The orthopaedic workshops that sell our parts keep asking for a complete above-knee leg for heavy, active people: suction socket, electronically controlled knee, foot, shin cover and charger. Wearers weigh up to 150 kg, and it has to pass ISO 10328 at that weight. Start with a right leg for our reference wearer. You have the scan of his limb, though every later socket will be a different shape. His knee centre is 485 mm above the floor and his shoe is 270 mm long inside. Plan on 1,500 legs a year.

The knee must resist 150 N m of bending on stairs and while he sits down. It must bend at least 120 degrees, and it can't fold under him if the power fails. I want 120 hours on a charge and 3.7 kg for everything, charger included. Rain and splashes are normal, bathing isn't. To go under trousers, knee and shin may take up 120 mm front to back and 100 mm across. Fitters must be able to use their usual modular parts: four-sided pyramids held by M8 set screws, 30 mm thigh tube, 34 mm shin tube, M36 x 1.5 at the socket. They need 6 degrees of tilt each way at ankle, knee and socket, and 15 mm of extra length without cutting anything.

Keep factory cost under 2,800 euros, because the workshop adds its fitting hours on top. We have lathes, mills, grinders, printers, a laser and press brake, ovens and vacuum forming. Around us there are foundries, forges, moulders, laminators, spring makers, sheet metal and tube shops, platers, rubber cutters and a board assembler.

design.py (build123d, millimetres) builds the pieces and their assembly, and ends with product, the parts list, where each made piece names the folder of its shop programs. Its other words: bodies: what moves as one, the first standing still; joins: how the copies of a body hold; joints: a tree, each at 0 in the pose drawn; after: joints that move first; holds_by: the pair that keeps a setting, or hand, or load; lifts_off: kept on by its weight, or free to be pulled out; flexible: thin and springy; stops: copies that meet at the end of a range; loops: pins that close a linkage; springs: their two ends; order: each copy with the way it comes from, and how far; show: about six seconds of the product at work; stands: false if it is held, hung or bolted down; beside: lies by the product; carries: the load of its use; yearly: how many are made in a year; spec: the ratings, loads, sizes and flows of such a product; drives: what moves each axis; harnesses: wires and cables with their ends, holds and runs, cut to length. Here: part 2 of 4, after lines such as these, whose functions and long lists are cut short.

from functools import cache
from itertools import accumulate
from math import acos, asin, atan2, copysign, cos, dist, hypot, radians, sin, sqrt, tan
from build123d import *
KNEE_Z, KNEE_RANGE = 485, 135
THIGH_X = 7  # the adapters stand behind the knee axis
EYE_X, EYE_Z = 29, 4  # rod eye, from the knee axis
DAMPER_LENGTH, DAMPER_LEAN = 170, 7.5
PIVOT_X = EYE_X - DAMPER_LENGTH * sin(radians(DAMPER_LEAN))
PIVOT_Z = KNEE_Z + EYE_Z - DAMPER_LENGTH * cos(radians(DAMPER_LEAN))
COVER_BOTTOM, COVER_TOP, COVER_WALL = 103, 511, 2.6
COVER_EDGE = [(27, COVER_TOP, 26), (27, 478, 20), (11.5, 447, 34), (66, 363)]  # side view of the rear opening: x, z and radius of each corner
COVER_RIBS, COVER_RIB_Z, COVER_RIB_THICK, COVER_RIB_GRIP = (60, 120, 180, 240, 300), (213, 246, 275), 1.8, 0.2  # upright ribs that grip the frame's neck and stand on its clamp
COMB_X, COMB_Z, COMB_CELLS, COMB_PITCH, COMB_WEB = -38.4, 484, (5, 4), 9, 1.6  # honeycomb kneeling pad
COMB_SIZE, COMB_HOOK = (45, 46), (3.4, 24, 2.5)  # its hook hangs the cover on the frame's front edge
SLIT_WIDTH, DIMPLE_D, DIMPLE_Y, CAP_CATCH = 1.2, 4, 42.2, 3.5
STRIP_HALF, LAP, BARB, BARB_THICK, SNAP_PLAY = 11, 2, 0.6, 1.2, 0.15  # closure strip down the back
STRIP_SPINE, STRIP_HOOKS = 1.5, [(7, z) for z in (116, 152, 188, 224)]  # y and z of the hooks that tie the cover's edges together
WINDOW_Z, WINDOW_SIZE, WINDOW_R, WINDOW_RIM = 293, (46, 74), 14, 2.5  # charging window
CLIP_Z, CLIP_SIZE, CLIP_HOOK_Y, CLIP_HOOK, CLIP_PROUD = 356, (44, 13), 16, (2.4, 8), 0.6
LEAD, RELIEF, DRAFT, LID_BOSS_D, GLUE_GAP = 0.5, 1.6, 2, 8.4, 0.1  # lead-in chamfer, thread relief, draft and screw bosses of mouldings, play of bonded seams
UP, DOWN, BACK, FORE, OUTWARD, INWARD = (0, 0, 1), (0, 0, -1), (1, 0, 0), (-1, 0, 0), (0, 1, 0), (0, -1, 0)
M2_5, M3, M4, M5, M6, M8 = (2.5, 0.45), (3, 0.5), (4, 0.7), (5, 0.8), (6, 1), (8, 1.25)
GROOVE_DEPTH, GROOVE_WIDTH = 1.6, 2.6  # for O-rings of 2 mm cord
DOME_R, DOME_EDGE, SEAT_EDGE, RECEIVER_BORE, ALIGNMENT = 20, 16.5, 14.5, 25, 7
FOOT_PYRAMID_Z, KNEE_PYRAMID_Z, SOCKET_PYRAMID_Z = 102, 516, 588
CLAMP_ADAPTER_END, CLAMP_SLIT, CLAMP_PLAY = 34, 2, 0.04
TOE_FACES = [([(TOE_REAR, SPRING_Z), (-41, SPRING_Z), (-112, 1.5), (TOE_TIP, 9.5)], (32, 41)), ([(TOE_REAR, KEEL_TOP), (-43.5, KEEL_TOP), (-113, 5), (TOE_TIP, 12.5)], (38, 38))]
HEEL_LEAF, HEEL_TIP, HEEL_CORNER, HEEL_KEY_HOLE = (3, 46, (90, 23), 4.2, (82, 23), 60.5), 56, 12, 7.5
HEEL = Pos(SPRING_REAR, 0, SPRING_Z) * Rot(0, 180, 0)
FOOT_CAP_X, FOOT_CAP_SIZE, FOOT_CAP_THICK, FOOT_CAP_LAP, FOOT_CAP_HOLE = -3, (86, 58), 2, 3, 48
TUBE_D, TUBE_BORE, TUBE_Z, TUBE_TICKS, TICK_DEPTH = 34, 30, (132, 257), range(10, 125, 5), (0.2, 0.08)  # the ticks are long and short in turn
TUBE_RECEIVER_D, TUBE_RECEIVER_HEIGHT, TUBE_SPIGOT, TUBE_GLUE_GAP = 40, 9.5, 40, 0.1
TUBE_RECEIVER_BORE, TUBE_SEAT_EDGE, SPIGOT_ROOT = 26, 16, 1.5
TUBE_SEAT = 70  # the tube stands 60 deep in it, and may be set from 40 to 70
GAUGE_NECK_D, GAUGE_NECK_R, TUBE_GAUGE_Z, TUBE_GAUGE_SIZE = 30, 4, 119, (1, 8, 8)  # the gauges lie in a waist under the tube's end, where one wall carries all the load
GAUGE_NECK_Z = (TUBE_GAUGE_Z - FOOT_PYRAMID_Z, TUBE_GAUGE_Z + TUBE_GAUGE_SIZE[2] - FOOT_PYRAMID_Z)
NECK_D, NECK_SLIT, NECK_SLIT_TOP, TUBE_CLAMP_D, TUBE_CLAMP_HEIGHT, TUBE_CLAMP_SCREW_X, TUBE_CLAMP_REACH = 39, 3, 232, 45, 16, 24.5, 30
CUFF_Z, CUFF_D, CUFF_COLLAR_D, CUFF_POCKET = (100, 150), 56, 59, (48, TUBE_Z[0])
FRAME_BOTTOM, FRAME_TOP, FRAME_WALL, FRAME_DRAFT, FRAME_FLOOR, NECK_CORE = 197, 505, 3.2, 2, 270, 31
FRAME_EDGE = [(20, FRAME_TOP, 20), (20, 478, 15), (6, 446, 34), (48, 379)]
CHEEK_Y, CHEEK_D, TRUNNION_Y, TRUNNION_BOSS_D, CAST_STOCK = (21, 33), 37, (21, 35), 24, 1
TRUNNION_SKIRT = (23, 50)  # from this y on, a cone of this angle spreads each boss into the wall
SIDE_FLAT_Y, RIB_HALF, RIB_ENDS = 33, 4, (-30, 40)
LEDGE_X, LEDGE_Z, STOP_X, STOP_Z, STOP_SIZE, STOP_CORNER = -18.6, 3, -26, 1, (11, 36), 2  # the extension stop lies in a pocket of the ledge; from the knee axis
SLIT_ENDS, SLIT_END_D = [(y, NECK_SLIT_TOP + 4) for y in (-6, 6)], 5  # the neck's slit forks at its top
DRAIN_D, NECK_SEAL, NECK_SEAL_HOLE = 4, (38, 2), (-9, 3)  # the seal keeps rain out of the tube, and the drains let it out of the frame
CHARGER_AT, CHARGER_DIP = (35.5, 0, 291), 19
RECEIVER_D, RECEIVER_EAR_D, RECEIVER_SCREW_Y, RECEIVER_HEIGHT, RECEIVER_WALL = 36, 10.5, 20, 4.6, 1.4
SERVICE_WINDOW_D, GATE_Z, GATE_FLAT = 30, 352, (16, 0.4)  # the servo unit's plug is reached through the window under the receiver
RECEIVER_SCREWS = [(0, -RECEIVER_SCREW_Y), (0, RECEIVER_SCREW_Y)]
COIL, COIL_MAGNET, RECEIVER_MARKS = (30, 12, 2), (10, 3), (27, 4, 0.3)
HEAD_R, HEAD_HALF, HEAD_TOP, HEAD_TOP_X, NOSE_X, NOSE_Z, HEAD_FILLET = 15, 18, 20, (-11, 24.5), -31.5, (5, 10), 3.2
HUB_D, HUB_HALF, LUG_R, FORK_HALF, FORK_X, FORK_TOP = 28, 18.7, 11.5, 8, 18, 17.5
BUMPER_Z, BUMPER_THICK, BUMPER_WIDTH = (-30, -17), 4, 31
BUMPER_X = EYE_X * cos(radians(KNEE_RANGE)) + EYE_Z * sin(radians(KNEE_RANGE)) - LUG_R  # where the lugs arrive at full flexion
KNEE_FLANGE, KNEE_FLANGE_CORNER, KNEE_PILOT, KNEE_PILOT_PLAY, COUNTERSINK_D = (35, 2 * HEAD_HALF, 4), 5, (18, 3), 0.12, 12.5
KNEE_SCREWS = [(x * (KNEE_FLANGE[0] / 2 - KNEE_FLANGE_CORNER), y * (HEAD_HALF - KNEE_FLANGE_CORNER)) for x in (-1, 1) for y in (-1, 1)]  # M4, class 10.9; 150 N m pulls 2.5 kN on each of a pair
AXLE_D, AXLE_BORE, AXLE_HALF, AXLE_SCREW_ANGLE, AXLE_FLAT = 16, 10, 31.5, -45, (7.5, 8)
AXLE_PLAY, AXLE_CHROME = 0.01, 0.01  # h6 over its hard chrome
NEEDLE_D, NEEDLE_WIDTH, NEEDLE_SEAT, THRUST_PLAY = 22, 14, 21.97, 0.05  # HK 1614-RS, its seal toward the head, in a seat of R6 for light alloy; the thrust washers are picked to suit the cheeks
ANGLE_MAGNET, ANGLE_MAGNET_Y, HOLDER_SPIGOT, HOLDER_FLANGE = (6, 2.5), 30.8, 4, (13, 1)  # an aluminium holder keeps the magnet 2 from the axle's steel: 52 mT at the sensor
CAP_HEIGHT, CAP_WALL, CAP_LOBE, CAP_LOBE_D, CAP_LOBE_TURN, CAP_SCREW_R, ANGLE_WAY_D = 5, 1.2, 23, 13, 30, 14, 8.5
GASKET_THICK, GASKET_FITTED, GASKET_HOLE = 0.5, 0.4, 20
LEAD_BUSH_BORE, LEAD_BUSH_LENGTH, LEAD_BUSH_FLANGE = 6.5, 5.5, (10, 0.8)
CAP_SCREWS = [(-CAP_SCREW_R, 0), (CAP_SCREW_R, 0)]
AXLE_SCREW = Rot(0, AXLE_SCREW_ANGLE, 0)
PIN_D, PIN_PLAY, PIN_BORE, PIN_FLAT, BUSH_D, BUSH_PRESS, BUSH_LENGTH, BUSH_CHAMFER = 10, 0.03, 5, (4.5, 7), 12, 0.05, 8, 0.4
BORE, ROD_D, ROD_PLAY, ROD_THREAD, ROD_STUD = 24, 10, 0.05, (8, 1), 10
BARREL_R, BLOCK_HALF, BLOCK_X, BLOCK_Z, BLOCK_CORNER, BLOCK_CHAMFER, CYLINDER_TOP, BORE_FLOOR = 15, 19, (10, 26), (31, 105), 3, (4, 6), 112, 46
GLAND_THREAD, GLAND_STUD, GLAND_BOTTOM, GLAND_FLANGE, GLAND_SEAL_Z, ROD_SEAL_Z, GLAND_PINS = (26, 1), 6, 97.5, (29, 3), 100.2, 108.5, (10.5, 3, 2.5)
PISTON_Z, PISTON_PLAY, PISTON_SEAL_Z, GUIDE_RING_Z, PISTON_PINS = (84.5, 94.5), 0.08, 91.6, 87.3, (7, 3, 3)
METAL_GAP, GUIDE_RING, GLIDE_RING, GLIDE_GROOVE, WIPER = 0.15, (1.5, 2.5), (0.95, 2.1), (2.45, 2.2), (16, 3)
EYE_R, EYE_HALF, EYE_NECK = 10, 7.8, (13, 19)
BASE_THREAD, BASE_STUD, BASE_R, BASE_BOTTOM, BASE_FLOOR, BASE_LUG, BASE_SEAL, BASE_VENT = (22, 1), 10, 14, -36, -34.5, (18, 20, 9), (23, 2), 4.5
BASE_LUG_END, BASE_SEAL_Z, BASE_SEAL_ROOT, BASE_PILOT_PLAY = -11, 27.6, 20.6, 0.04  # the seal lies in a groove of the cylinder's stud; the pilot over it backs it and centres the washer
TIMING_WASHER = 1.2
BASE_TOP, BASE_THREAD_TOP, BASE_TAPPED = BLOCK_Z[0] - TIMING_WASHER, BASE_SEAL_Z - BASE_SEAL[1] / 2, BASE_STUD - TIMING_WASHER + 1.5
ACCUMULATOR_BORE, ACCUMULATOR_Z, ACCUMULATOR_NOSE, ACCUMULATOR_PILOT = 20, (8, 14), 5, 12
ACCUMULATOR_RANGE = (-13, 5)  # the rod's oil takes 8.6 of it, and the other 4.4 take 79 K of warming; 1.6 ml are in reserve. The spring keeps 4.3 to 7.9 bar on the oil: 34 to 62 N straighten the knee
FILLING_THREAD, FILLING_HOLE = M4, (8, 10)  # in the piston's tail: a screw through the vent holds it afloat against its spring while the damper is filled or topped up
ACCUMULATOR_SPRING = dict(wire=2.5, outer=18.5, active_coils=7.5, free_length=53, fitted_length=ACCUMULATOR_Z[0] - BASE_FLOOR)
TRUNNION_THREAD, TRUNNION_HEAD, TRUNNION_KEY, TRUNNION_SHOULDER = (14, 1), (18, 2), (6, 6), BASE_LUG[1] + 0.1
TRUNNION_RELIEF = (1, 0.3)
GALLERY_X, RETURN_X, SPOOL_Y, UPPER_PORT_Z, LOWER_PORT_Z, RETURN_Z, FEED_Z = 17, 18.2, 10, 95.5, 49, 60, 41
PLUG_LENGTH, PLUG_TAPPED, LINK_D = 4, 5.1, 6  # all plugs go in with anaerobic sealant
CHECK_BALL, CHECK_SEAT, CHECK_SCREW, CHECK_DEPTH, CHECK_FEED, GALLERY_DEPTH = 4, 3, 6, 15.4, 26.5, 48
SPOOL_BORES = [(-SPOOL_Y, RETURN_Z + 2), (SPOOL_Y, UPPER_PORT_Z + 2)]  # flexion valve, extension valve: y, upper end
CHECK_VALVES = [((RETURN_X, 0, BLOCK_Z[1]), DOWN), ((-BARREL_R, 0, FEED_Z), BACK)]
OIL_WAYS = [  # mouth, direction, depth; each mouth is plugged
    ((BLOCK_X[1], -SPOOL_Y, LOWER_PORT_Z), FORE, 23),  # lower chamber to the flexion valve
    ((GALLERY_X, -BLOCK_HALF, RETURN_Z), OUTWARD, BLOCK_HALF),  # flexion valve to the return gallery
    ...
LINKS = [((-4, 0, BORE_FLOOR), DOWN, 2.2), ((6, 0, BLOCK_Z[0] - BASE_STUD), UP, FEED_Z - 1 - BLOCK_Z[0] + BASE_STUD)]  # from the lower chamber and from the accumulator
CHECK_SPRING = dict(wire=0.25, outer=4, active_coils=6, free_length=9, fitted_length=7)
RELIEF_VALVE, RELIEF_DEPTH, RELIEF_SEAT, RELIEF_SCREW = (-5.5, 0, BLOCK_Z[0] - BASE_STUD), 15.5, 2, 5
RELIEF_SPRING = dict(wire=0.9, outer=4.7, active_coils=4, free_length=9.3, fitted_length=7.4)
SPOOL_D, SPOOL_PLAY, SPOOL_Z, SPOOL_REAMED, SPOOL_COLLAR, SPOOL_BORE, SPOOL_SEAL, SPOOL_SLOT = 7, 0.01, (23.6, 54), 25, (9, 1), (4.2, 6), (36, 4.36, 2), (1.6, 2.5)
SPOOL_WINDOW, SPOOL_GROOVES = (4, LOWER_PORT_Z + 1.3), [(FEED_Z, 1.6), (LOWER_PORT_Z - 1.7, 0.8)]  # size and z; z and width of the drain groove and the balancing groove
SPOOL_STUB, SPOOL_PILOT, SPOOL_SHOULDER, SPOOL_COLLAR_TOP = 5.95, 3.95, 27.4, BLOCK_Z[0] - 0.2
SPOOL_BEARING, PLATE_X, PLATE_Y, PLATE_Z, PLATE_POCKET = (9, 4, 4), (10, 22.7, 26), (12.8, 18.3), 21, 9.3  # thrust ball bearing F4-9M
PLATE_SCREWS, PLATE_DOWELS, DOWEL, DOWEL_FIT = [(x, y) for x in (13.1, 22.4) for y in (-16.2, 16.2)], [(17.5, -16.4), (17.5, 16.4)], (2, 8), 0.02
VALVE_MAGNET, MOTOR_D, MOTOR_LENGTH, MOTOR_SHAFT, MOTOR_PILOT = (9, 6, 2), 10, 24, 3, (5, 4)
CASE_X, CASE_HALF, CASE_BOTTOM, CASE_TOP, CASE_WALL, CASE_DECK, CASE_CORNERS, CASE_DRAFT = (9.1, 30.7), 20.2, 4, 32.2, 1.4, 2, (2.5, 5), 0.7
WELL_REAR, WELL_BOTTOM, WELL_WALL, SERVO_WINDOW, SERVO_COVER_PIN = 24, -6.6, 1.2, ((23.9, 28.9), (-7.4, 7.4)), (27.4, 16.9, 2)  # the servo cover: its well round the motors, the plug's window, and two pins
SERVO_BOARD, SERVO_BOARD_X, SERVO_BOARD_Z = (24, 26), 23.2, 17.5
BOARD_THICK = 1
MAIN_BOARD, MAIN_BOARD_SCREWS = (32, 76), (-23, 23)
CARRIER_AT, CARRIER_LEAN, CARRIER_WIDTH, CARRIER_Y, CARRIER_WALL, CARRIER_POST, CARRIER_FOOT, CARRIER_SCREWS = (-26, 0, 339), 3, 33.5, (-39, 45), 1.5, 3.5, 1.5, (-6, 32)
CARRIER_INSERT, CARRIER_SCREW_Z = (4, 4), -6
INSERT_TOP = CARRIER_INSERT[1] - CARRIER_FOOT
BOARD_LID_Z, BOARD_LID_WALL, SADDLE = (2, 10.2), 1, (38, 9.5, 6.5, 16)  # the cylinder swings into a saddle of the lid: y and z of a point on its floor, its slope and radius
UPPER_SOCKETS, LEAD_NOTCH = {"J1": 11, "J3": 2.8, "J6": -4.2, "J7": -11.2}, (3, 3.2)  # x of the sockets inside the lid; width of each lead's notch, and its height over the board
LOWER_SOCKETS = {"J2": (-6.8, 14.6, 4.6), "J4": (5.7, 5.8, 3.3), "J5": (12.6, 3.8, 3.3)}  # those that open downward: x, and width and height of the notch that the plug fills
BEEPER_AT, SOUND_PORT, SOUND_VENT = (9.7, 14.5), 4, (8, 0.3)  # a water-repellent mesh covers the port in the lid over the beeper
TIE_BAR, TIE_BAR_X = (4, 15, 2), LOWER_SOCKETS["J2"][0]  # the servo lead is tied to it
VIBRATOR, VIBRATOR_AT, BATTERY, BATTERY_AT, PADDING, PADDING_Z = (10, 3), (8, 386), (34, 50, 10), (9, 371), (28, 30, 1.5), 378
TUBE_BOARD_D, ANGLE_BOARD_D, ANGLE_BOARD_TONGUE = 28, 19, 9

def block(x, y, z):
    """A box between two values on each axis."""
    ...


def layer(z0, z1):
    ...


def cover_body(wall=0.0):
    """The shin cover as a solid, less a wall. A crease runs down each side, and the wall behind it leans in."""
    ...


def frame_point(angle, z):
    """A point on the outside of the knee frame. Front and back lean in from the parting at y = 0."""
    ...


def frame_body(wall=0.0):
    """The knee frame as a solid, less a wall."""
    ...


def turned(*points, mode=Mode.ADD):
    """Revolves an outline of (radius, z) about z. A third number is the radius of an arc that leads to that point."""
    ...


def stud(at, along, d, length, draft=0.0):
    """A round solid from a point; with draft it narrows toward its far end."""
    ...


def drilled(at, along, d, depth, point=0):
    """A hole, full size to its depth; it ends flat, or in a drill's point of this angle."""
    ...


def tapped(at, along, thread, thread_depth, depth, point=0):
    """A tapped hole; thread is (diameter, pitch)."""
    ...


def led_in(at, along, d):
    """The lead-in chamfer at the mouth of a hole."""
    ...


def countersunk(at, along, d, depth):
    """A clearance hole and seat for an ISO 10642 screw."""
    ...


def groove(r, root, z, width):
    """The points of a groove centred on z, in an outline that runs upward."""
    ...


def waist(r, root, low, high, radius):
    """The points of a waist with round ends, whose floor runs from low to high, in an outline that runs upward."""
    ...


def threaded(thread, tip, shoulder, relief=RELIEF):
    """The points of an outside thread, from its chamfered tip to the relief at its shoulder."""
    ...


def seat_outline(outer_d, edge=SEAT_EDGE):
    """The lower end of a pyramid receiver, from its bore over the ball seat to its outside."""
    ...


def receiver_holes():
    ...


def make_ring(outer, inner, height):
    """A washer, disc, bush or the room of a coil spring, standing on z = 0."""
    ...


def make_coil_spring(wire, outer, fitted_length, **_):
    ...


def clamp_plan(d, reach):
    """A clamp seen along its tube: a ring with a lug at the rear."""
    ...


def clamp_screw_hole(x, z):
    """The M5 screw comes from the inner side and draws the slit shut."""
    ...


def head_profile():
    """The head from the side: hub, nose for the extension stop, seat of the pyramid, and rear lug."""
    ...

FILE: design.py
def make_knee_head():
    with BuildPart() as head:
        extrude(Plane.XZ * head_profile(), amount=HEAD_HALF, both=True)
        add(stud((0, -HUB_HALF, 0), OUTWARD, HUB_D, 2 * HUB_HALF))
        with BuildSketch(Plane.YZ.offset(FORK_X)):
            with Locations((0, FORK_TOP - 25)):
                RectangleRounded(2 * FORK_HALF, 50, HEAD_FILLET)
        extrude(amount=EYE_X, mode=Mode.SUBTRACT)
        drilled((0, -HUB_HALF, 0), OUTWARD, AXLE_D, 2 * HUB_HALF)
        drilled((EYE_X, -HEAD_HALF, EYE_Z), OUTWARD, BUSH_D, 2 * HEAD_HALF)
        for side in (-1, 1):
            led_in((0, side * HUB_HALF, 0), (0, -side, 0), AXLE_D)
            led_in((EYE_X, side * HEAD_HALF, EYE_Z), (0, -side, 0), BUSH_D)
        drilled((THIGH_X, 0, HEAD_TOP), DOWN, KNEE_PILOT[0], KNEE_PILOT[1] + 0.5)
        for x, y in KNEE_SCREWS:
            tapped((THIGH_X + x, y, HEAD_TOP), DOWN, M4, 9.5, 11, 140)
        drilled((0, 0, 0), Plane(AXLE_SCREW).z_dir, M6[0], 2 * HEAD_R)
    return head.part


def make_axle():
    r, end = (AXLE_D - AXLE_PLAY) / 2 - AXLE_CHROME, AXLE_HALF
    with BuildPart() as axle:
        turned((AXLE_BORE / 2, -end), (r - LEAD, -end), (r, 1 - end), (r, end - 1), (r - LEAD, end), (AXLE_BORE / 2, end))
        add(block((AXLE_FLAT[0], AXLE_D), (-AXLE_D, AXLE_D), (-AXLE_FLAT[1] / 2, AXLE_FLAT[1] / 2)), mode=Mode.SUBTRACT)
    return axle.part


def make_magnet_holder():
    r, seat, flange, low, top = (AXLE_BORE - GLUE_GAP / 2) / 2, (ANGLE_MAGNET[0] + GLUE_GAP) / 2, HOLDER_FLANGE[0] / 2, AXLE_HALF - HOLDER_SPIGOT, AXLE_HALF + HOLDER_FLANGE[1]
    with BuildPart() as holder:
        turned((0, low), (r - LEAD, low), (r, low + LEAD), (r, AXLE_HALF), (flange, AXLE_HALF), (flange, top), (seat, top), (seat, ANGLE_MAGNET_Y), (0, ANGLE_MAGNET_Y))
    return holder.part


def make_thrust_washer():
    """It is captive on the sealed end of the needle bearing."""
    return make_ring(HUB_D, NEEDLE_D + 0.2, CHEEK_Y[0] - HUB_HALF - THRUST_PLAY)


def make_eye_pin():
    r, end = (PIN_D - PIN_PLAY) / 2, HEAD_HALF
    with BuildPart() as pin:
        turned((PIN_BORE / 2, -end), (r - LEAD, -end), (r, 1 - end), (r, end - 1), (r - LEAD, end), (PIN_BORE / 2, end))
        add(block((PIN_FLAT[0], PIN_D), (-PIN_D, PIN_D), (-PIN_FLAT[1] / 2, PIN_FLAT[1] / 2)), mode=Mode.SUBTRACT)
    return pin.part


def make_pad(length, width, thick, corner=1.5, draft=0):
    with BuildPart() as pad:
        with BuildSketch():
            RectangleRounded(length, width, corner)
        extrude(amount=thick, taper=draft)
    return pad.part


def make_extension_stop():
    """Polyurethane of 60 Shore D, sunk in its pocket by half; 70 N m in late stance press it with 6.8 MPa."""
    return make_pad(*STOP_SIZE, NOSE_Z[0] - STOP_Z, STOP_CORNER, DRAFT)


def make_flexion_stop():
    return make_pad(BUMPER_WIDTH, BUMPER_Z[1] - BUMPER_Z[0], BUMPER_THICK, draft=DRAFT)


def make_battery_padding():
    """It holds the battery clear of the gauge on the outer wall."""
    return make_pad(*PADDING)


# ---- Frame
def cap_plane(side):
    """The outer face of a cheek; z points out, and -y toward the cap's lobe."""
    turn = radians(CAP_LOBE_TURN)
    return Plane((0, side * CHEEK_Y[1], KNEE_Z), x_dir=(-side * cos(turn), 0, side * sin(turn)), z_dir=(0, side, 0))


def charger_plane():
    return Plane(CHARGER_AT, x_dir=OUTWARD, z_dir=(cos(radians(CHARGER_DIP)), 0, -sin(radians(CHARGER_DIP))))


def carrier_plane():
    return Plane(CARRIER_AT, x_dir=OUTWARD, z_dir=(cos(radians(CARRIER_LEAN)), 0, sin(radians(CARRIER_LEAN))))


def lobed(d, lobe_d, lobes, grow=0.0):
    """A circle drawn out along y to one or two smaller ones."""
    r, small = d / 2 + grow, lobe_d / 2 + grow
    with BuildSketch() as outline:
        Circle(r)
        for y in lobes:
            s = (r - small) / y
            c = sqrt(1 - s * s)
            corners = [(-r * c, r * s), (r * c, r * s), (small * c, y + small * s), (-small * c, y + small * s)]
            Polygon(*corners[::1 if y > 0 else -1], align=None)
            with Locations((0, y)):
                Circle(small)
    return outline.sketch.face()


def tapered(outline, z0, z1, draft, grow=0.0):
    """A solid from z0 to z1 that narrows by the draft; outline(grow) gives its face."""
    ends = outline(grow).moved(Pos(0, 0, z0)), outline(grow - abs(z1 - z0) * tan(radians(draft))).moved(Pos(0, 0, z1))
    return Solid.make_loft([end.outer_wire() for end in ends], ruled=True)


def cap_outline(grow):
    return lobed(CHEEK_D, CAP_LOBE_D, [-CAP_LOBE], grow)


def receiver_outline(grow):
    return lobed(RECEIVER_D, RECEIVER_EAR_D, [-RECEIVER_SCREW_Y, RECEIVER_SCREW_Y], grow)


def rear_opening(edge):
    """All that lies above and behind an edge, which is given from the side."""
    with BuildSketch(Plane.XZ.offset(-60)) as opening:
        Polygon(*(corner[:2] for corner in edge), (90, edge[-1][1]), (90, edge[0][1] + 25), (-70, edge[0][1] + 25), (-70, edge[0][1]), align=None)
        for x, z, radius in edge[:-1]:
            fillet(opening.vertices().sort_by_distance((x, z))[0], radius)
    return Solid.extrude(opening.sketch.face(), (0, -120, 0))


def frame_outside(stock=0.0):
    """The frame before it is hollowed, with this much stock on its bosses."""
    with BuildPart() as outside:
        add(frame_body())
        for side in (-1, 1):
            add(cap_plane(side) * tapered(cap_outline, -4, stock, FRAME_DRAFT, 0.2))
            add(stud((PIVOT_X, side * (TRUNNION_Y[1] - 4), PIVOT_Z), (0, side, 0), TRUNNION_BOSS_D, 4 + stock, FRAME_DRAFT))
        add(charger_plane() * tapered(receiver_outline, -4, 0, 35, 3))
    return outside.part


def frame_room(stock=0.0):
    """The hollow of the frame, round its bosses, ledge, rib and flats."""
    with BuildPart() as room:
        add(frame_body(FRAME_WALL) & layer(FRAME_FLOOR, FRAME_TOP + 5))
        add(stud((0, 0, FRAME_BOTTOM - 25), UP, NECK_CORE, FRAME_FLOOR - FRAME_BOTTOM + 26))
        for side in (-1, 1):
            add(stud((0, side * (CHEEK_Y[0] - stock), KNEE_Z), (0, side, 0), CHEEK_D - 1, 15), mode=Mode.SUBTRACT)
            add(stud((PIVOT_X, side * TRUNNION_Y[0], PIVOT_Z), (0, side, 0), TRUNNION_BOSS_D - 2, TRUNNION_SKIRT[0] - TRUNNION_Y[0]), mode=Mode.SUBTRACT)
            add(stud((PIVOT_X, side * TRUNNION_SKIRT[0], PIVOT_Z), (0, side, 0), TRUNNION_BOSS_D - 2, 12, -TRUNNION_SKIRT[1]), mode=Mode.SUBTRACT)
            add(block((-40, 60), (side * SIDE_FLAT_Y, side * 40), (FRAME_FLOOR, FRAME_TOP)), mode=Mode.SUBTRACT)
        with BuildSketch(Plane.XZ.shift_origin((0, 0, KNEE_Z))):  # the ledge's underside slopes, clear of the head to 5 degrees past full flexion
            wall, low = BUMPER_X - BUMPER_THICK, BUMPER_Z[0] - 2
            Polygon((-40, low), (wall, low), (wall, BUMPER_Z[1]), (LEDGE_X, STOP_Z), (LEDGE_X, LEDGE_Z), (-40, LEDGE_Z), align=None)
        extrude(amount=40, both=True, mode=Mode.SUBTRACT)
        add(carrier_plane() * block((-RIB_HALF, RIB_HALF), RIB_ENDS, (-10, -CARRIER_FOOT)), mode=Mode.SUBTRACT)
    return room.part


def carrier_screw(y):
    """Where the head of a carrier screw lies, sunk in the frame's front; z points out."""
    return carrier_plane().location * Pos(0, y, CARRIER_SCREW_Z) * Rot(180, 0, 0)


def gate_flat():
    """Where the casting's gate is milled off."""
    return frame_point(180, GATE_Z) + (GATE_FLAT[1], 0, 0)


def stop_pocket():
    with BuildSketch(Plane((STOP_X, 0, KNEE_Z + STOP_Z))) as pocket:
        RectangleRounded(STOP_SIZE[0] + 0.2, STOP_SIZE[1] + 0.2, STOP_CORNER + 0.1)
    return pocket.sketch


def make_frame():
    with BuildPart() as frame:
        add(frame_outside())
        add(frame_room(), mode=Mode.SUBTRACT)
        add(rear_opening(FRAME_EDGE), mode=Mode.SUBTRACT)
        low, shoulder = FRAME_BOTTOM, FRAME_BOTTOM + TUBE_CLAMP_HEIGHT
        turned((0, low - 10), (NECK_D, low - 10), (NECK_D, shoulder), (NECK_D / 2, shoulder), (NECK_D / 2, low + LEAD), (NECK_D / 2 - LEAD, low), (TUBE_D / 2 + LEAD, low), (TUBE_D / 2, low + LEAD),
               (TUBE_D / 2, low + TUBE_SEAT), (0, low + TUBE_SEAT), mode=Mode.SUBTRACT)
        with BuildSketch(Plane.YZ):
            with Locations((0, low)):
                SlotOverall(2 * (NECK_SLIT_TOP - low), NECK_SLIT, rotation=90)
            for y, z in SLIT_ENDS:
                SlotCenterPoint((y / 2, (NECK_SLIT_TOP + z) / 2), (y, z), NECK_SLIT)
            with Locations(*SLIT_ENDS):
                Circle(SLIT_END_D / 2)
        extrude(amount=NECK_D, mode=Mode.SUBTRACT)
        drilled((0, -NECK_D, FRAME_FLOOR + 1), OUTWARD, DRAIN_D, NECK_D - NECK_SEAL[0] / 2)
        drilled((0, NECK_D, FRAME_FLOOR + 1), INWARD, DRAIN_D, NECK_D - NECK_SEAL[0] / 2)
        extrude(stop_pocket(), amount=LEDGE_Z - STOP_Z, mode=Mode.SUBTRACT)
        drilled((0, -CHEEK_Y[1], KNEE_Z), OUTWARD, NEEDLE_SEAT, 2 * CHEEK_Y[1])
        drilled((PIVOT_X, -TRUNNION_Y[1], PIVOT_Z), OUTWARD, TRUNNION_THREAD[0], 2 * TRUNNION_Y[1])
        for cheek in (cap_plane(-1), cap_plane(1)):
            led_in(cheek.origin, -cheek.z_dir, NEEDLE_SEAT)
            drilled(cheek.z_dir * TRUNNION_Y[1] + (PIVOT_X, 0, PIVOT_Z), cheek.z_dir, TRUNNION_BOSS_D + 1, 2)
            for x in (-CAP_SCREW_R, CAP_SCREW_R):
                tapped(cheek.from_local_coords((x, 0)), -cheek.z_dir, M3, 6, 7.5, 140)
        drilled(cap_plane(1).from_local_coords((0, -CAP_LOBE)), INWARD, ANGLE_WAY_D, 8)
        back = charger_plane()
        for y in (-RECEIVER_SCREW_Y, RECEIVER_SCREW_Y):
            drilled(back.from_local_coords((0, y)), -back.z_dir, M3[0], 8)
        drilled(back.origin, -back.z_dir, SERVICE_WINDOW_D, 10)
        drilled(gate_flat(), -carrier_plane().z_dir, GATE_FLAT[0], 2)
        for y in CARRIER_SCREWS:
            head = Plane(carrier_screw(y))
            countersunk(head.origin, -head.z_dir, M3[0], -CARRIER_SCREW_Z)
    return frame.part


def make_neck_seal():
    """The tube's lead goes through its hole, in sealant."""
    (d, thick), (x, hole) = NECK_SEAL, NECK_SEAL_HOLE
    with BuildPart() as seal:
        add(make_ring(d, 0, thick))
        drilled((x, 0, 0), UP, hole, thick)
    return seal.part


def lid_room(outline, height, wall, screws):
    """The hollow of a moulded lid, round the bosses of its two screws."""
    return tapered(outline, -1, height - wall, DRAFT, -wall).cut(*(stud((*at, height), DOWN, LID_BOSS_D, height + 2, DRAFT) for at in screws))


def make_lid(outline, height, wall, screws):
    with BuildPart() as lid:
        add(tapered(outline, 0, height, DRAFT))
        fillet(lid.edges().group_by(Axis.Z)[-1], 1)
        add(lid_room(outline, height, wall, screws), mode=Mode.SUBTRACT)
        for at in screws:
            countersunk((*at, height), DOWN, M3[0], height)
    return lid.part


def make_pivot_cap():
    return make_lid(cap_outline, CAP_HEIGHT - GASKET_FITTED, CAP_WALL, CAP_SCREWS)


def gasket_holes():
    """Size and place of the holes for the axle, the lead bush and the screws."""
    return [(GASKET_HOLE, (0, 0)), (LEAD_BUSH_FLANGE[0], (0, -CAP_LOBE)), *((M3[0] + 0.2, at) for at in CAP_SCREWS)]


def make_cap_gasket():
    """It keeps water from the bearing's outer end and from the angle sensor."""
    with BuildPart() as gasket:
        extrude(cap_outline(0), amount=GASKET_THICK, dir=UP)
        for d, at in gasket_holes():
            drilled((*at, 0), UP, d, GASKET_THICK)
    return gasket.part


def make_lead_bush():
    """It lines the way of the angle sensor's lead through the frame."""
    r, bore, (flange, thick), end = ANGLE_WAY_D / 2 - 0.03, LEAD_BUSH_BORE / 2, LEAD_BUSH_FLANGE, -LEAD_BUSH_LENGTH
    with BuildPart() as bush:
        turned((bore + LEAD, end), (r, end), (r, 0), (flange / 2, 0), (flange / 2, thick), (bore, thick), (bore, end + LEAD))
    return bush.part


def make_charging_receiver():
    """A ring and a dimple mark where the puck sits."""
    (ring, dimple, deep), top = RECEIVER_MARKS, RECEIVER_HEIGHT
    with BuildPart() as receiver:
        add(make_lid(receiver_outline, top, RECEIVER_WALL, RECEIVER_SCREWS))
        turned((ring / 2 - 2 * deep, top), (ring / 2, top - deep), (ring / 2 + 2 * deep, top), mode=Mode.SUBTRACT)
        add(stud((0, 0, top), DOWN, dimple, deep, 45), mode=Mode.SUBTRACT)
    return receiver.part


def make_tube_clamp():
    with BuildPart() as clamp:
        extrude(clamp_plan(TUBE_CLAMP_D, TUBE_CLAMP_REACH), amount=TUBE_CLAMP_HEIGHT)
        drilled((0, 0, 0), UP, NECK_D + CLAMP_PLAY, TUBE_CLAMP_HEIGHT)
        led_in((0, 0, TUBE_CLAMP_HEIGHT), DOWN, NECK_D + CLAMP_PLAY)
        add(block((0, TUBE_CLAMP_REACH), (-NECK_SLIT / 2, NECK_SLIT / 2), (0, TUBE_CLAMP_HEIGHT)), mode=Mode.SUBTRACT)
        clamp_screw_hole(TUBE_CLAMP_SCREW_X, TUBE_CLAMP_HEIGHT / 2)
    return clamp.part


def carrier_outline(grow):
    with BuildSketch() as outline:
        with Locations((0, sum(CARRIER_Y) / 2)):
            RectangleRounded(CARRIER_WIDTH + 2 * grow, CARRIER_Y[1] - CARRIER_Y[0] + 2 * grow, 3 + grow)
    return outline.sketch.face()


def make_board_carrier():
    with BuildPart() as carrier:
        add(tapered(carrier_outline, 0, CARRIER_POST, DRAFT))
        add(tapered(carrier_outline, CARRIER_POST + 1, CARRIER_WALL, DRAFT, -CARRIER_WALL), mode=Mode.SUBTRACT)
        for places, d, top, hole in ((MAIN_BOARD_SCREWS, 5, CARRIER_POST, 1.8), (CARRIER_SCREWS, 2 * CARRIER_INSERT[0], INSERT_TOP, CARRIER_INSERT[0])):
            for y in places:
                add([stud((0, y, 0), UP, d, top, DRAFT), stud((0, y, 0), DOWN, d, CARRIER_FOOT, DRAFT)])
                add(stud((0, y, top), DOWN, hole, top + CARRIER_FOOT, 0.6), mode=Mode.SUBTRACT)
        add(make_pad(*TIE_BAR, 1, DRAFT).moved(Pos(TIE_BAR_X, CARRIER_Y[0] + 1.2 - TIE_BAR[1] / 2)))
    return carrier.part


def board_lid_body(wall=0.0):
    """The board's lid as a solid, less a wall."""
    (y, z, slope, r), (low, high) = SADDLE, BOARD_LID_Z
    saddle = Pos(0, y, z) * Rot(-slope, 0, 0) * stud((0, -30, r), OUTWARD, 2 * (r + wall), 60)
    return tapered(carrier_outline, low, high - wall, DRAFT, BOARD_LID_WALL - wall) - saddle


def board_lid_openings():
    """The ways of the leads at the lid's upper end, of the plugs at its lower end, and of the beeper's sound."""
    places = [*((x, *LEAD_NOTCH, CARRIER_Y[1]) for x in UPPER_SOCKETS.values()), *((*notch, CARRIER_Y[0]) for notch in LOWER_SOCKETS.values())]
    notches = [block((x - width / 2, x + width / 2), (y - 2, y + 2), (BOARD_LID_Z[0], CARRIER_POST + BOARD_THICK + height)) for x, width, height, y in places]
    return [*notches, stud((*BEEPER_AT, BOARD_LID_Z[1]), DOWN, SOUND_PORT, 2 * BOARD_LID_WALL)]


def make_board_lid():
    """It laps the carrier's rim and is set in silicone, which fills the notches round leads and plugs too."""
    with BuildPart() as lid:
        add(board_lid_body())
        add(board_lid_body(BOARD_LID_WALL), mode=Mode.SUBTRACT)
        add(board_lid_openings(), mode=Mode.SUBTRACT)
    return lid.part


# ---- Damper
def block_plan():
    """The cylinder seen along the rod: round in front, with the valve block behind."""
    corner = atan2(BLOCK_HALF, BLOCK_X[0]) + acos(BARREL_R / hypot(BLOCK_X[0], BLOCK_HALF))
    x, y = BARREL_R * cos(corner), BARREL_R * sin(corner)
    with BuildSketch() as plan:
        with BuildLine():
            FilletPolyline((x, -y), (BLOCK_X[0], -BLOCK_HALF), (BLOCK_X[1], -BLOCK_HALF), (BLOCK_X[1], BLOCK_HALF), (BLOCK_X[0], BLOCK_HALF), (x, y), radius=BLOCK_CORNER)
            ThreePointArc((x, y), (-BARREL_R, 0), (x, -y))
        make_face()
    return plan.sketch


def stud_outline():
    """The cylinder's stud from its end: thread, the groove of the base seal, and pilot."""
    low, pilot = BLOCK_Z[0], (BASE_SEAL[0] - BASE_PILOT_PLAY) / 2
    return (0, low - BASE_STUD), *threaded(BASE_THREAD, low - BASE_STUD, BASE_THREAD_TOP, 0)[:3], *groove(pilot, BASE_SEAL_ROOT / 2, BASE_SEAL_Z, BASE_SEAL[1])[1:], (pilot, low), (0, low)

def make_cylinder():
    low, high = BLOCK_Z
    with BuildPart() as cylinder:
        extrude(block_plan().moved(Pos(0, 0, low)), amount=high - low)
        add(stud((0, 0, high), UP, 2 * BARREL_R, CYLINDER_TOP - high))
        turned(*stud_outline())
        with BuildSketch(Plane.XZ):
            Polygon((BLOCK_X[1], high - BLOCK_CHAMFER[1]), (BLOCK_X[1], high), (BLOCK_X[1] - BLOCK_CHAMFER[0], high), align=None)
        extrude(amount=BLOCK_HALF, both=True, mode=Mode.SUBTRACT)
        tapped((0, 0, CYLINDER_TOP), DOWN, GLAND_THREAD, GLAND_STUD + 1.5, GLAND_STUD + 3.2, 118)
        drilled((0, 0, CYLINDER_TOP), DOWN, BORE, CYLINDER_TOP - BORE_FLOOR)
        for y, top in SPOOL_BORES:
            drilled((GALLERY_X, y, low), UP, SPOOL_D - 0.2, top - low, 140)
            drilled((GALLERY_X, y, low), UP, SPOOL_D, SPOOL_REAMED)
            led_in((GALLERY_X, y, low), UP, SPOOL_D)
        for at in PLATE_SCREWS:
            tapped((*at, low), UP, M2_5, 7, 8, 140)
        for at in PLATE_DOWELS:
            drilled((*at, low), UP, DOWEL[0] - 0.1, DOWEL[1] / 2 + 1, 140)
            drilled((*at, low), UP, DOWEL[0] + DOWEL_FIT, DOWEL[1] / 2)
        tapped(RELIEF_VALVE, UP, M6, RELIEF_SCREW + 2, RELIEF_DEPTH)
        drilled(RELIEF_VALVE, UP, RELIEF_SEAT, FEED_Z - 1.5 - RELIEF_VALVE[2])
        tapped((RETURN_X, 0, low), UP, M6, CHECK_SCREW + 1.5, GALLERY_DEPTH, 140)
        for at, along in CHECK_VALVES:
            tapped(at, along, M6, CHECK_SCREW + 1.5, CHECK_DEPTH)
            drilled(at, along, CHECK_SEAT, CHECK_FEED)
        for at, along, depth in OIL_WAYS:
            tapped(at, along, M4, PLUG_LENGTH + 0.6, depth, 140)
        for at, along, depth in LINKS:
            drilled(at, along, LINK_D, depth, 118)
    return cylinder.part


def base_plan(grow=0.0):
    with BuildSketch() as plan:
        Circle(BASE_R + grow)
        RectangleRounded(BASE_LUG[0] + 2 * grow, 2 * (BASE_LUG[1] + grow), 1.5 + grow)
        fillet([v for v in plan.vertices() if abs(hypot(v.X, v.Y) - BASE_R - grow) < 0.01 and abs(v.Y) > 0.01], 6.5 - grow)
    return plan.sketch


def make_cylinder_base():
    """The accumulator's cup, with the bushes of the lower pivot."""
    top = (0, 0, BASE_TOP)
    with BuildPart() as base:
        extrude(base_plan().moved(Pos(0, 0, BASE_LUG_END)), amount=BASE_LUG[2] - BASE_LUG_END)
        add(stud(top, DOWN, 2 * BASE_R, BASE_TOP - BASE_BOTTOM))
        drilled(top, DOWN, BASE_SEAL[0], BASE_TOP - BASE_THREAD_TOP)
        led_in(top, DOWN, BASE_SEAL[0])
        tapped(top, DOWN, BASE_THREAD, BASE_TAPPED, BASE_TAPPED + 1.7, 118)
        drilled(top, DOWN, ACCUMULATOR_BORE, BASE_TOP - BASE_FLOOR)
        drilled(top, DOWN, BASE_VENT, BASE_TOP - BASE_BOTTOM)
        for side in (-1, 1):
            drilled((0, side * BASE_LUG[1], 0), (0, -side, 0), BUSH_D, BUSH_LENGTH + 0.2)
            led_in((0, side * BASE_LUG[1], 0), (0, -side, 0), BUSH_D)
    return base.part


def make_timing_washer():
    return make_ring(2 * BASE_R, BASE_SEAL[0] + 0.1, TIMING_WASHER)


def make_gland():
    """From the oil outward it holds the rod's bush, its glide ring and its wiper."""
    r, clear, bush, (flange, thick) = BORE / 2 - 0.02, ROD_D / 2 + METAL_GAP, BUSH_D / 2, GLAND_FLANGE
    top, shoulder = CYLINDER_TOP + thick, GLAND_BOTTOM + BUSH_LENGTH
    inside = [(bush + LEAD, GLAND_BOTTOM), (bush, GLAND_BOTTOM + LEAD), (bush, shoulder), (clear, shoulder), *groove(clear, ROD_D / 2 + GLIDE_GROOVE[0], ROD_SEAL_Z, GLIDE_GROOVE[1]),
              (clear, top - WIPER[1]), (WIPER[0] / 2, top - WIPER[1]), (WIPER[0] / 2, top - 0.3), (WIPER[0] / 2 + 0.3, top)]
    with BuildPart() as gland:
        turned((r - LEAD, GLAND_BOTTOM), (r, GLAND_BOTTOM + LEAD), *groove(r, BORE / 2 - GROOVE_DEPTH, GLAND_SEAL_Z, GROOVE_WIDTH), (r, CYLINDER_TOP - GLAND_STUD),
               *threaded(GLAND_THREAD, CYLINDER_TOP - GLAND_STUD, CYLINDER_TOP), (flange / 2, CYLINDER_TOP), (flange / 2, top - 1), (flange / 2 - 1, top), *inside[::-1])
        for side in (-1, 1):
            drilled((0, side * GLAND_PINS[0], top), DOWN, *GLAND_PINS[1:], 140)
    return gland.part


def make_piston():
    """A pin spanner holds it by two holes while the eye is tightened on the rod's other end."""
    r, (low, high) = BORE / 2 - METAL_GAP, PISTON_Z
    with BuildPart() as piston:
        turned((ROD_THREAD[0] / 2, low), (r - LEAD, low), (r, low + LEAD), *groove(r, BORE / 2 - GUIDE_RING[0], GUIDE_RING_Z, GUIDE_RING[1]),
               *groove(r, BORE / 2 - GLIDE_GROOVE[0], PISTON_SEAL_Z, GLIDE_GROOVE[1]), (r, high - LEAD), (r - LEAD, high), (ROD_THREAD[0] / 2, high))
        for side in (-1, 1):
            drilled((0, side * PISTON_PINS[0], low), UP, *PISTON_PINS[1:], 140)
    return piston.part


def make_piston_rod():
    r, low, high = (ROD_D - ROD_PLAY) / 2, PISTON_Z[1], DAMPER_LENGTH - EYE_NECK[1]
    with BuildPart() as rod:
        turned((0, low - ROD_STUD), *threaded(ROD_THREAD, low - ROD_STUD, low), (r, low), (r, high - 1), (r - 0.3, high), *threaded(ROD_THREAD, high + ROD_STUD, high)[::-1], (0, high + ROD_STUD))
    return rod.part


def eye_profile():
    with BuildSketch() as profile:
        Circle(EYE_R)
        Rectangle(*EYE_NECK, align=(Align.CENTER, Align.MAX))
        fillet([v for v in profile.vertices() if -EYE_R < v.Y < -1], 5.5)
    return profile.sketch


def make_rod_eye():
    with BuildPart() as eye:
        extrude(Plane.XZ * eye_profile(), amount=EYE_HALF, both=True)
        drilled((0, -EYE_HALF, 0), OUTWARD, PIN_D, 2 * EYE_HALF)
        for side in (-1, 1):
            led_in((0, side * EYE_HALF, 0), (0, -side, 0), PIN_D)
        drilled((0, 0, 0), DOWN, ROD_THREAD[0], EYE_NECK[1])
        drilled((0, 0, 0), BACK, M4[0], EYE_R)
    return eye.part


def make_accumulator_piston():
    """It floats on the oil. Its nose and the pilot of its spring are its stops."""
    r, (low, high), pilot = (ACCUMULATOR_BORE - PISTON_PLAY) / 2, ACCUMULATOR_Z, ACCUMULATOR_PILOT / 2
    tail, nose = BASE_FLOOR - ACCUMULATOR_RANGE[0], BLOCK_Z[0] - BASE_STUD - ACCUMULATOR_RANGE[1]
    with BuildPart() as piston:
        turned((0, tail), (pilot - LEAD, tail), (pilot, tail + LEAD), (pilot, low), (r - LEAD, low), (r, low + LEAD),
               *groove(r, ACCUMULATOR_BORE / 2 - GROOVE_DEPTH, (low + high) / 2, GROOVE_WIDTH), (r, high - LEAD), (r - LEAD, high), (ACCUMULATOR_NOSE / 2, high), (ACCUMULATOR_NOSE / 2, nose), (0, nose))
        tapped((0, 0, tail), UP, FILLING_THREAD, *FILLING_HOLE, 140)
    return piston.part


def make_accumulator_spring():
    return make_coil_spring(**ACCUMULATOR_SPRING)


def make_check_spring():
    return make_coil_spring(**CHECK_SPRING)


def make_relief_spring():
    return make_coil_spring(**RELIEF_SPRING)


def make_valve_spool():
    """A rotary valve between a port at its side and its hollow end; it is shut from 60 degrees on.
    The second window, and a groove that leads the port's pressure round to the far side, balance it, so that it turns under load."""
    r, (low, high), (collar, thick), (seal_z, root, width), (window, window_z) = (SPOOL_D - SPOOL_PLAY) / 2, SPOOL_Z, SPOOL_COLLAR, SPOOL_SEAL, SPOOL_WINDOW
    under = SPOOL_COLLAR_TOP - thick
    with BuildPart() as spool:
        turned((0, low), (SPOOL_PILOT / 2, low), (SPOOL_PILOT / 2, SPOOL_SHOULDER), (SPOOL_STUB / 2, SPOOL_SHOULDER), (SPOOL_STUB / 2, under), (collar / 2, under), (collar / 2, SPOOL_COLLAR_TOP),
               (r - 0.3, SPOOL_COLLAR_TOP), (r - 0.3, SPOOL_COLLAR_TOP + RELIEF), (r, SPOOL_COLLAR_TOP + RELIEF), *groove(r, root / 2, seal_z, width),
               *(point for z, wide in SPOOL_GROOVES for point in groove(r, r - 0.5, z, wide)), (r, high - LEAD), (r - 0.3, high), (0, high))
        drilled((0, 0, high), DOWN, *SPOOL_BORE, 140)
        drilled((-SPOOL_D, 0, window_z), BACK, window, 2 * SPOOL_D)
        add(block((-collar, collar), (-SPOOL_SLOT[0] / 2, SPOOL_SLOT[0] / 2), (low, low + SPOOL_SLOT[1])), mode=Mode.SUBTRACT)
    return spool.part


def plate_plan():
    """The valve plate seen along the rod: hollow in front for the accumulator, and notched behind for the servo board."""
    (front, notch, rear), (inner, outer) = PLATE_X, PLATE_Y
    half = [(notch, inner), (rear, inner), (rear, outer), (front, outer)]
    with BuildSketch() as plan:
        Polygon(*half, *((x, -y) for x, y in half[::-1]), align=None)
        fillet(plan.vertices(), 1.6)
        Circle(BASE_R + 0.2, mode=Mode.SUBTRACT)
    return plan.sketch


def make_valve_plate():
    """It takes the oil's thrust on the spools, up to 650 N, through their bearings. Two dowels set it on the block, and it centres the motors by their pilots."""
    top = BLOCK_Z[0]
    with BuildPart() as plate:
        extrude(plate_plan().moved(Pos(0, 0, PLATE_Z)), amount=top - PLATE_Z)
        for side in (-1, 1):
            drilled((GALLERY_X, side * SPOOL_Y, top), DOWN, PLATE_POCKET, top - SPOOL_SHOULDER + SPOOL_BEARING[2])
            drilled((GALLERY_X, side * SPOOL_Y, top), DOWN, MOTOR_PILOT[0], top - PLATE_Z)
        for places, d in ((PLATE_SCREWS, M2_5[0] + 0.2), (PLATE_DOWELS, DOWEL[0] + DOWEL_FIT)):
            for at in places:
                drilled((*at, top), DOWN, d, top - PLATE_Z)
    return plate.part


def make_trunnion_pin():
    r, (head, thick), (key, deep) = (PIN_D - PIN_PLAY) / 2, TRUNNION_HEAD, TRUNNION_KEY
    tip, shoulder, seat = BASE_LUG[1] - BUSH_LENGTH + 0.3, TRUNNION_SHOULDER, TRUNNION_Y[1]
    radius, dip = TRUNNION_RELIEF
    with BuildPart() as pin:
        turned((0, tip), (r - LEAD, tip), (r, tip + 1), (r, shoulder - radius - 2 * dip), (r - dip, shoulder - radius), (r - dip + radius, shoulder, radius), *threaded(TRUNNION_THREAD, shoulder, seat),
               (head / 2, seat), (head / 2, seat + thick - 1), (head / 2 - 1, seat + thick), (0, seat + thick))
        drilled((0, 0, seat + thick), DOWN, key - 0.05, deep + 1.5, 140)
        with BuildSketch(Plane.XY.offset(seat + thick)):
            RegularPolygon(key / 2, 6, major_radius=False)
        extrude(amount=-deep, mode=Mode.SUBTRACT)
    return pin.part


def case_outline(grow, rear=CASE_X[1], rear_corner=CASE_CORNERS[1]):
    with BuildSketch() as outline:
        with Locations(((CASE_X[0] + rear) / 2, 0)):
            Rectangle(rear - CASE_X[0] + 2 * grow, 2 * (CASE_HALF + grow))
        fillet(outline.vertices().group_by(Axis.X)[0], CASE_CORNERS[0] + grow)
        fillet(outline.vertices().group_by(Axis.X)[-1], rear_corner + grow)
    return outline.sketch.face()


def base_seam(low, high):
    """The room of the cylinder's base and of the sealant round it, between two heights."""
    return tapered(lambda grow: base_plan(grow).face(), high, low, -CASE_DRAFT, GLUE_GAP)


def case_tray():
    """The hollow above the servo case's deck, for the valve plate and the foot of the valve block."""
    with BuildPart() as tray:
        with BuildSketch(Plane.YZ.shift_origin((0, 0, PLATE_Z))):
            half, height = PLATE_Y[1] + GLUE_GAP, CASE_TOP - PLATE_Z
            mouth = half + height * tan(radians(CASE_DRAFT))
            Polygon((-half, 0), (half, 0), (mouth, height), (-mouth, height), align=None)
        extrude(amount=SERVO_BOARD_X)
        extrude(Face(block_plan().face().outer_wire().offset_2d(2 * GLUE_GAP)).moved(Pos(0, 0, BLOCK_Z[0])), amount=CASE_TOP - BLOCK_Z[0], dir=UP)
    return tray.part


def make_servo_case():
    """Its deck is bonded to the valve plate and carries the motors; the servo board stands behind them, under its roof. Sealant closes its seams to block and base."""
    deck = PLATE_Z - CASE_DECK
    with BuildPart() as case:
        add(tapered(case_outline, CASE_TOP, CASE_BOTTOM, CASE_DRAFT))
        add(tapered(case_outline, CASE_BOTTOM - 1, BLOCK_Z[0], CASE_DRAFT, -CASE_WALL) - block((0, SERVO_BOARD_X), (-CASE_HALF, CASE_HALF), (deck, CASE_TOP)), mode=Mode.SUBTRACT)
        add(case_tray(), mode=Mode.SUBTRACT)
        for side in (-1, 1):
            drilled((GALLERY_X, side * SPOOL_Y, deck), UP, MOTOR_PILOT[0] + 0.4, CASE_DECK)
        for at in PLATE_SCREWS:
            drilled((*at, deck), UP, 2 * M2_5[0] - 0.3, CASE_DECK)
        add(base_seam(CASE_BOTTOM, PLATE_Z), mode=Mode.SUBTRACT)
    return case.part


def case_rim(grow, *shape):
    """The servo case's outline at its lower end."""
    return case_outline(grow - (CASE_TOP - CASE_BOTTOM) * tan(radians(CASE_DRAFT)), *shape)


def motor_well(wall=0.0):
    return tapered(lambda grow: case_rim(grow, WELL_REAR, CASE_CORNERS[0]), CASE_BOTTOM, WELL_BOTTOM + wall, CASE_DRAFT, -wall)


def make_servo_cover():
    """It is bonded under the servo case and round the motors' ends. Its only opening faces down, and the plug fills it."""
    x, y, pin = SERVO_COVER_PIN
    with BuildPart() as cover:
        add(tapered(case_rim, CASE_BOTTOM, CASE_BOTTOM - WELL_WALL, CASE_DRAFT))
        add(motor_well() & layer(WELL_BOTTOM, CASE_BOTTOM - WELL_WALL))
        add(motor_well(WELL_WALL), mode=Mode.SUBTRACT)
        add(block(*SERVO_WINDOW, (WELL_BOTTOM, CASE_BOTTOM)), mode=Mode.SUBTRACT)
        for side in (-1, 1):
            add(stud((x, side * y, CASE_BOTTOM), UP, pin, pin, 2 * DRAFT))
        add(base_seam(WELL_BOTTOM - 1, CASE_BOTTOM + 1), mode=Mode.SUBTRACT)
    return cover.part


# ---- Boards
def make_main_board():
    with BuildPart() as board:
        with BuildSketch():
            RectangleRounded(*MAIN_BOARD, 1.5)
            with Locations(*[(0, y) for y in MAIN_BOARD_SCREWS]):
                Circle(1.2, mode=Mode.SUBTRACT)
        extrude(amount=BOARD_THICK)
    return board.part


def make_servo_board():
    with BuildPart() as board:
        with BuildSketch():
            Rectangle(*SERVO_BOARD)
        extrude(amount=BOARD_THICK)
    return board.part


def make_angle_board():
    with BuildPart() as board:
        extrude(lobed(ANGLE_BOARD_D, ANGLE_BOARD_TONGUE, [-CAP_LOBE]), amount=BOARD_THICK, dir=UP)
    return board.part


def make_tube_board():
    return make_ring(TUBE_BOARD_D, 0, BOARD_THICK)


# ---- Shin tube and cover
def make_sensor_tube():
    r, length = (TUBE_D - CLAMP_PLAY) / 2, TUBE_Z[1] - TUBE_Z[0]
    with BuildPart() as tube:
        turned((TUBE_BORE / 2 + SPIGOT_ROOT - TUBE_GLUE_GAP, 0), (r, 0), (r, length - LEAD), (r - LEAD, length), (TUBE_BORE / 2 + LEAD, length), (TUBE_BORE / 2, length - LEAD), (TUBE_BORE / 2, SPIGOT_ROOT))
        with BuildSketch(Plane.XZ):
            with Locations(*[(TICK_DEPTH[k % 2] - r - 1, z) for k, z in enumerate(TUBE_TICKS)]):
                RegularPolygon(1, 4)
        extrude(amount=r, both=True, mode=Mode.SUBTRACT)
    return tube.part


def make_tube_receiver():
    r, spigot, shoulder = TUBE_RECEIVER_D / 2, TUBE_BORE / 2 - TUBE_GLUE_GAP, TUBE_Z[0] - FOOT_PYRAMID_Z
    top, collar, bore = shoulder + TUBE_SPIGOT, (TUBE_D - CLAMP_PLAY) / 2, TUBE_RECEIVER_BORE / 2
    with BuildPart() as receiver:
        turned(*seat_outline(TUBE_RECEIVER_D, TUBE_SEAT_EDGE), (r, TUBE_RECEIVER_HEIGHT), *waist(collar, GAUGE_NECK_D / 2, *GAUGE_NECK_Z, GAUGE_NECK_R), (collar, shoulder), (spigot + SPIGOT_ROOT, shoulder),
               (spigot, shoulder + SPIGOT_ROOT, SPIGOT_ROOT), (spigot, top - LEAD), (spigot - LEAD, top), (bore, top), (bore, TUBE_RECEIVER_HEIGHT + 5), (RECEIVER_BORE / 2, TUBE_RECEIVER_HEIGHT + 2))
        receiver_holes()
    return receiver.part


def make_cuff():
    (low, high), (pocket, roof), grip = CUFF_Z, CUFF_POCKET, TUBE_D / 2 - 0.7
    with BuildPart() as cuff:
        turned((pocket / 2, low), (CUFF_COLLAR_D / 2, low), (CUFF_COLLAR_D / 2 - 0.2, COVER_BOTTOM), (CUFF_D / 2, COVER_BOTTOM), (CUFF_D / 2 - 1, high - 3), (CUFF_D / 2 - 4, high),
               (grip, high), (grip + 0.6, roof), (pocket / 2 - 0.5, roof))
    return cuff.part


def strip_prism(grow, half=STRIP_HALF):
    """The opening for the closure strip and the charging window, drawn out to the rear."""
    with BuildSketch(Plane.YZ.offset(10)) as outline:
        with Locations((0, WINDOW_Z)):
            RectangleRounded(WINDOW_SIZE[0] + 2 * grow, WINDOW_SIZE[1] + 2 * grow, WINDOW_R + grow)
            Rectangle(2 * (half + grow), WINDOW_Z, align=(Align.CENTER, Align.MAX))
    return Solid.extrude(outline.sketch.face(), (60, 0, 0))


def rear_prism(z, size, corner, grow=0.0):
    with BuildSketch(Plane.YZ.offset(10)) as outline:
        with Locations((0, z)):
            RectangleRounded(size[0] + 2 * grow, size[1] + 2 * grow, corner + grow)
    return Solid.extrude(outline.sketch.face(), (60, 0, 0))


def hook_prisms(places, grow=0.0, barb=0.0):
    """A pair of hooks, or their slots, at each y and z."""
    high = CLIP_HOOK[1] / 2 + grow
    return [block((10, 70), (side * (y - grow - barb), side * (y + CLIP_HOOK[0] + grow)), (z - high, z + high)) for y, z in places for side in (-1, 1)]


def barbed_hooks(places):
    return [stem + (barb & cover_body(COVER_WALL + SNAP_PLAY)) for stem, barb in zip(hook_prisms(places), hook_prisms(places, barb=BARB + SNAP_PLAY))]


def cover_fittings():
    """The cover's ribs, and the rims that catch the pivot caps; each ends within its wall."""
    low, high, end = COVER_RIB_Z
    with BuildPart() as fittings:
        for turn in COVER_RIBS:
            edge = (frame_point(turn, low) - (0, 0, low)).length - COVER_RIB_GRIP
            with BuildSketch(Plane.XZ.rotated((0, 0, turn))):
                Polygon((edge, low), (45, low), (45, end), (edge, high), align=None)
            extrude(amount=COVER_RIB_THICK / 2, both=True)
        for side in (-1, 1):
            with BuildSketch(cap_plane(side).offset(CAP_HEIGHT - CAP_CATCH)):
                Circle(CHEEK_D / 2 + COVER_RIB_THICK)
                add(cap_outline(0), mode=Mode.SUBTRACT)
                Rectangle(2 * CHEEK_D, CHEEK_D, align=(Align.CENTER, Align.MAX), mode=Mode.SUBTRACT)
            extrude(amount=10)
        add(cover_body(COVER_WALL * 0.7), mode=Mode.INTERSECT)
    return fittings.part


def make_cover():
    """One springy piece: it spreads at the slit, and closes round the knee from the front."""
    rebate = cover_body(COVER_WALL / 2)
    with BuildPart() as cover:
        add(cover_body() & layer(COVER_BOTTOM, COVER_TOP + 1))
        add(cover_body(COVER_WALL), mode=Mode.SUBTRACT)
        add(cover_fittings())
        add(rear_opening(COVER_EDGE), mode=Mode.SUBTRACT)
        add(strip_prism(LAP + SNAP_PLAY) - rebate, mode=Mode.SUBTRACT)
        add(strip_prism(0, STRIP_SPINE), mode=Mode.SUBTRACT)
        add(rear_prism(CLIP_Z, CLIP_SIZE, 2, SNAP_PLAY) - rebate, mode=Mode.SUBTRACT)
        add(block((10, 70), (-SLIT_WIDTH / 2, SLIT_WIDTH / 2), (WINDOW_Z, KNEE_Z)), mode=Mode.SUBTRACT)
        add(hook_prisms([(CLIP_HOOK_Y, CLIP_Z), *STRIP_HOOKS], SNAP_PLAY), mode=Mode.SUBTRACT)
        for side in (-1, 1):
            drilled((0, side * DIMPLE_Y, KNEE_Z), (0, side, 0), DIMPLE_D, 2)
    return cover.part


def make_kneeling_pad():
    """It is bonded into the cover's front."""
    reach, width, thick = COMB_HOOK
    with BuildPart() as pad:
        with BuildSketch(Plane.YZ.offset(COMB_X)):
            with Locations((0, FRAME_TOP + thick)):
                RectangleRounded(*COMB_SIZE, 8, align=(Align.CENTER, Align.MAX))
            with Locations((0, COMB_Z)):
                with HexLocations(COMB_PITCH / 2, *COMB_CELLS):
                    RegularPolygon((COMB_PITCH - COMB_WEB) / 2, 6, major_radius=False, mode=Mode.SUBTRACT)
        extrude(amount=-15)
        add(cover_body(COVER_WALL), mode=Mode.INTERSECT)
        add(block((COMB_X, COMB_X + reach), (-width / 2, width / 2), (FRAME_TOP, FRAME_TOP + thick)))
    return pad.part


def make_closure_strip():
    """Its hooks go through slots in both edges of the cover, and its frame snaps into the charging window."""
    window_barb = rear_prism(WINDOW_Z, WINDOW_SIZE, WINDOW_R, BARB) & cover_body(COVER_WALL + SNAP_PLAY)
    with BuildPart() as strip:
        add(strip_prism(LAP) & layer(COVER_BOTTOM, COVER_TOP))
        add(cover_body(), mode=Mode.INTERSECT)
        add(cover_body(COVER_WALL + BARB_THICK), mode=Mode.SUBTRACT)
        add((cover_body(COVER_WALL / 2) - strip_prism(-SNAP_PLAY, STRIP_SPINE) - window_barb).cut(*barbed_hooks(STRIP_HOOKS)), mode=Mode.SUBTRACT)
        add(cover_body(COVER_WALL) & block((10, 70), (-STRIP_SPINE, STRIP_SPINE), (0, WINDOW_Z - WINDOW_SIZE[1] / 2 - LAP)), mode=Mode.SUBTRACT)
        add(rear_prism(WINDOW_Z, WINDOW_SIZE, WINDOW_R, -WINDOW_RIM), mode=Mode.SUBTRACT)
    return strip.part


def make_closure_clip():
    with BuildPart() as clip:
        add(rear_prism(CLIP_Z, CLIP_SIZE, 2))
        add(cover_body(-CLIP_PROUD), mode=Mode.INTERSECT)
        add(cover_body(COVER_WALL + BARB_THICK), mode=Mode.SUBTRACT)
        add(cover_body(COVER_WALL / 2).cut(*barbed_hooks([(CLIP_HOOK_Y, CLIP_Z)])), mode=Mode.SUBTRACT)
    return clip.part


# ---- Foot
def foot_cap_outline(grow):
    with BuildSketch() as outline:
        with Locations((FOOT_CAP_X, 0)):
            SlotOverall(FOOT_CAP_SIZE[0] + 2 * grow, FOOT_CAP_SIZE[1] + 2 * grow)
    return outline.sketch.face()


def toe_side(under=0.0, over=0.0):
    """The toe spring's side view, drawn out across the foot, with so much more under and over it."""
    with BuildSketch(Plane.XZ.offset(-60)) as side:
        with BuildLine():
            lower, upper = [FilletPolyline(*((x, z + rise) for x, z in corners), radius=radii) for (corners, radii), rise in zip(TOE_FACES, (-under, over))]
            for end in (0, 1):
                Line(lower @ end, upper @ end)
        make_face()
    return Solid.extrude(side.sketch.face(), (0, -120, 0))


def heel_side(under=0.0, over=0.0):
    """The same for the heel spring, in its place."""
    grown = [(run[0], run[1] - over) if isinstance(run, tuple) else run for run in HEEL_LEAF[1:]]
    return make_leaf((HEEL_LEAF[0] + under + over, *grown), 120).moved(HEEL * Pos(0, 0, -under))
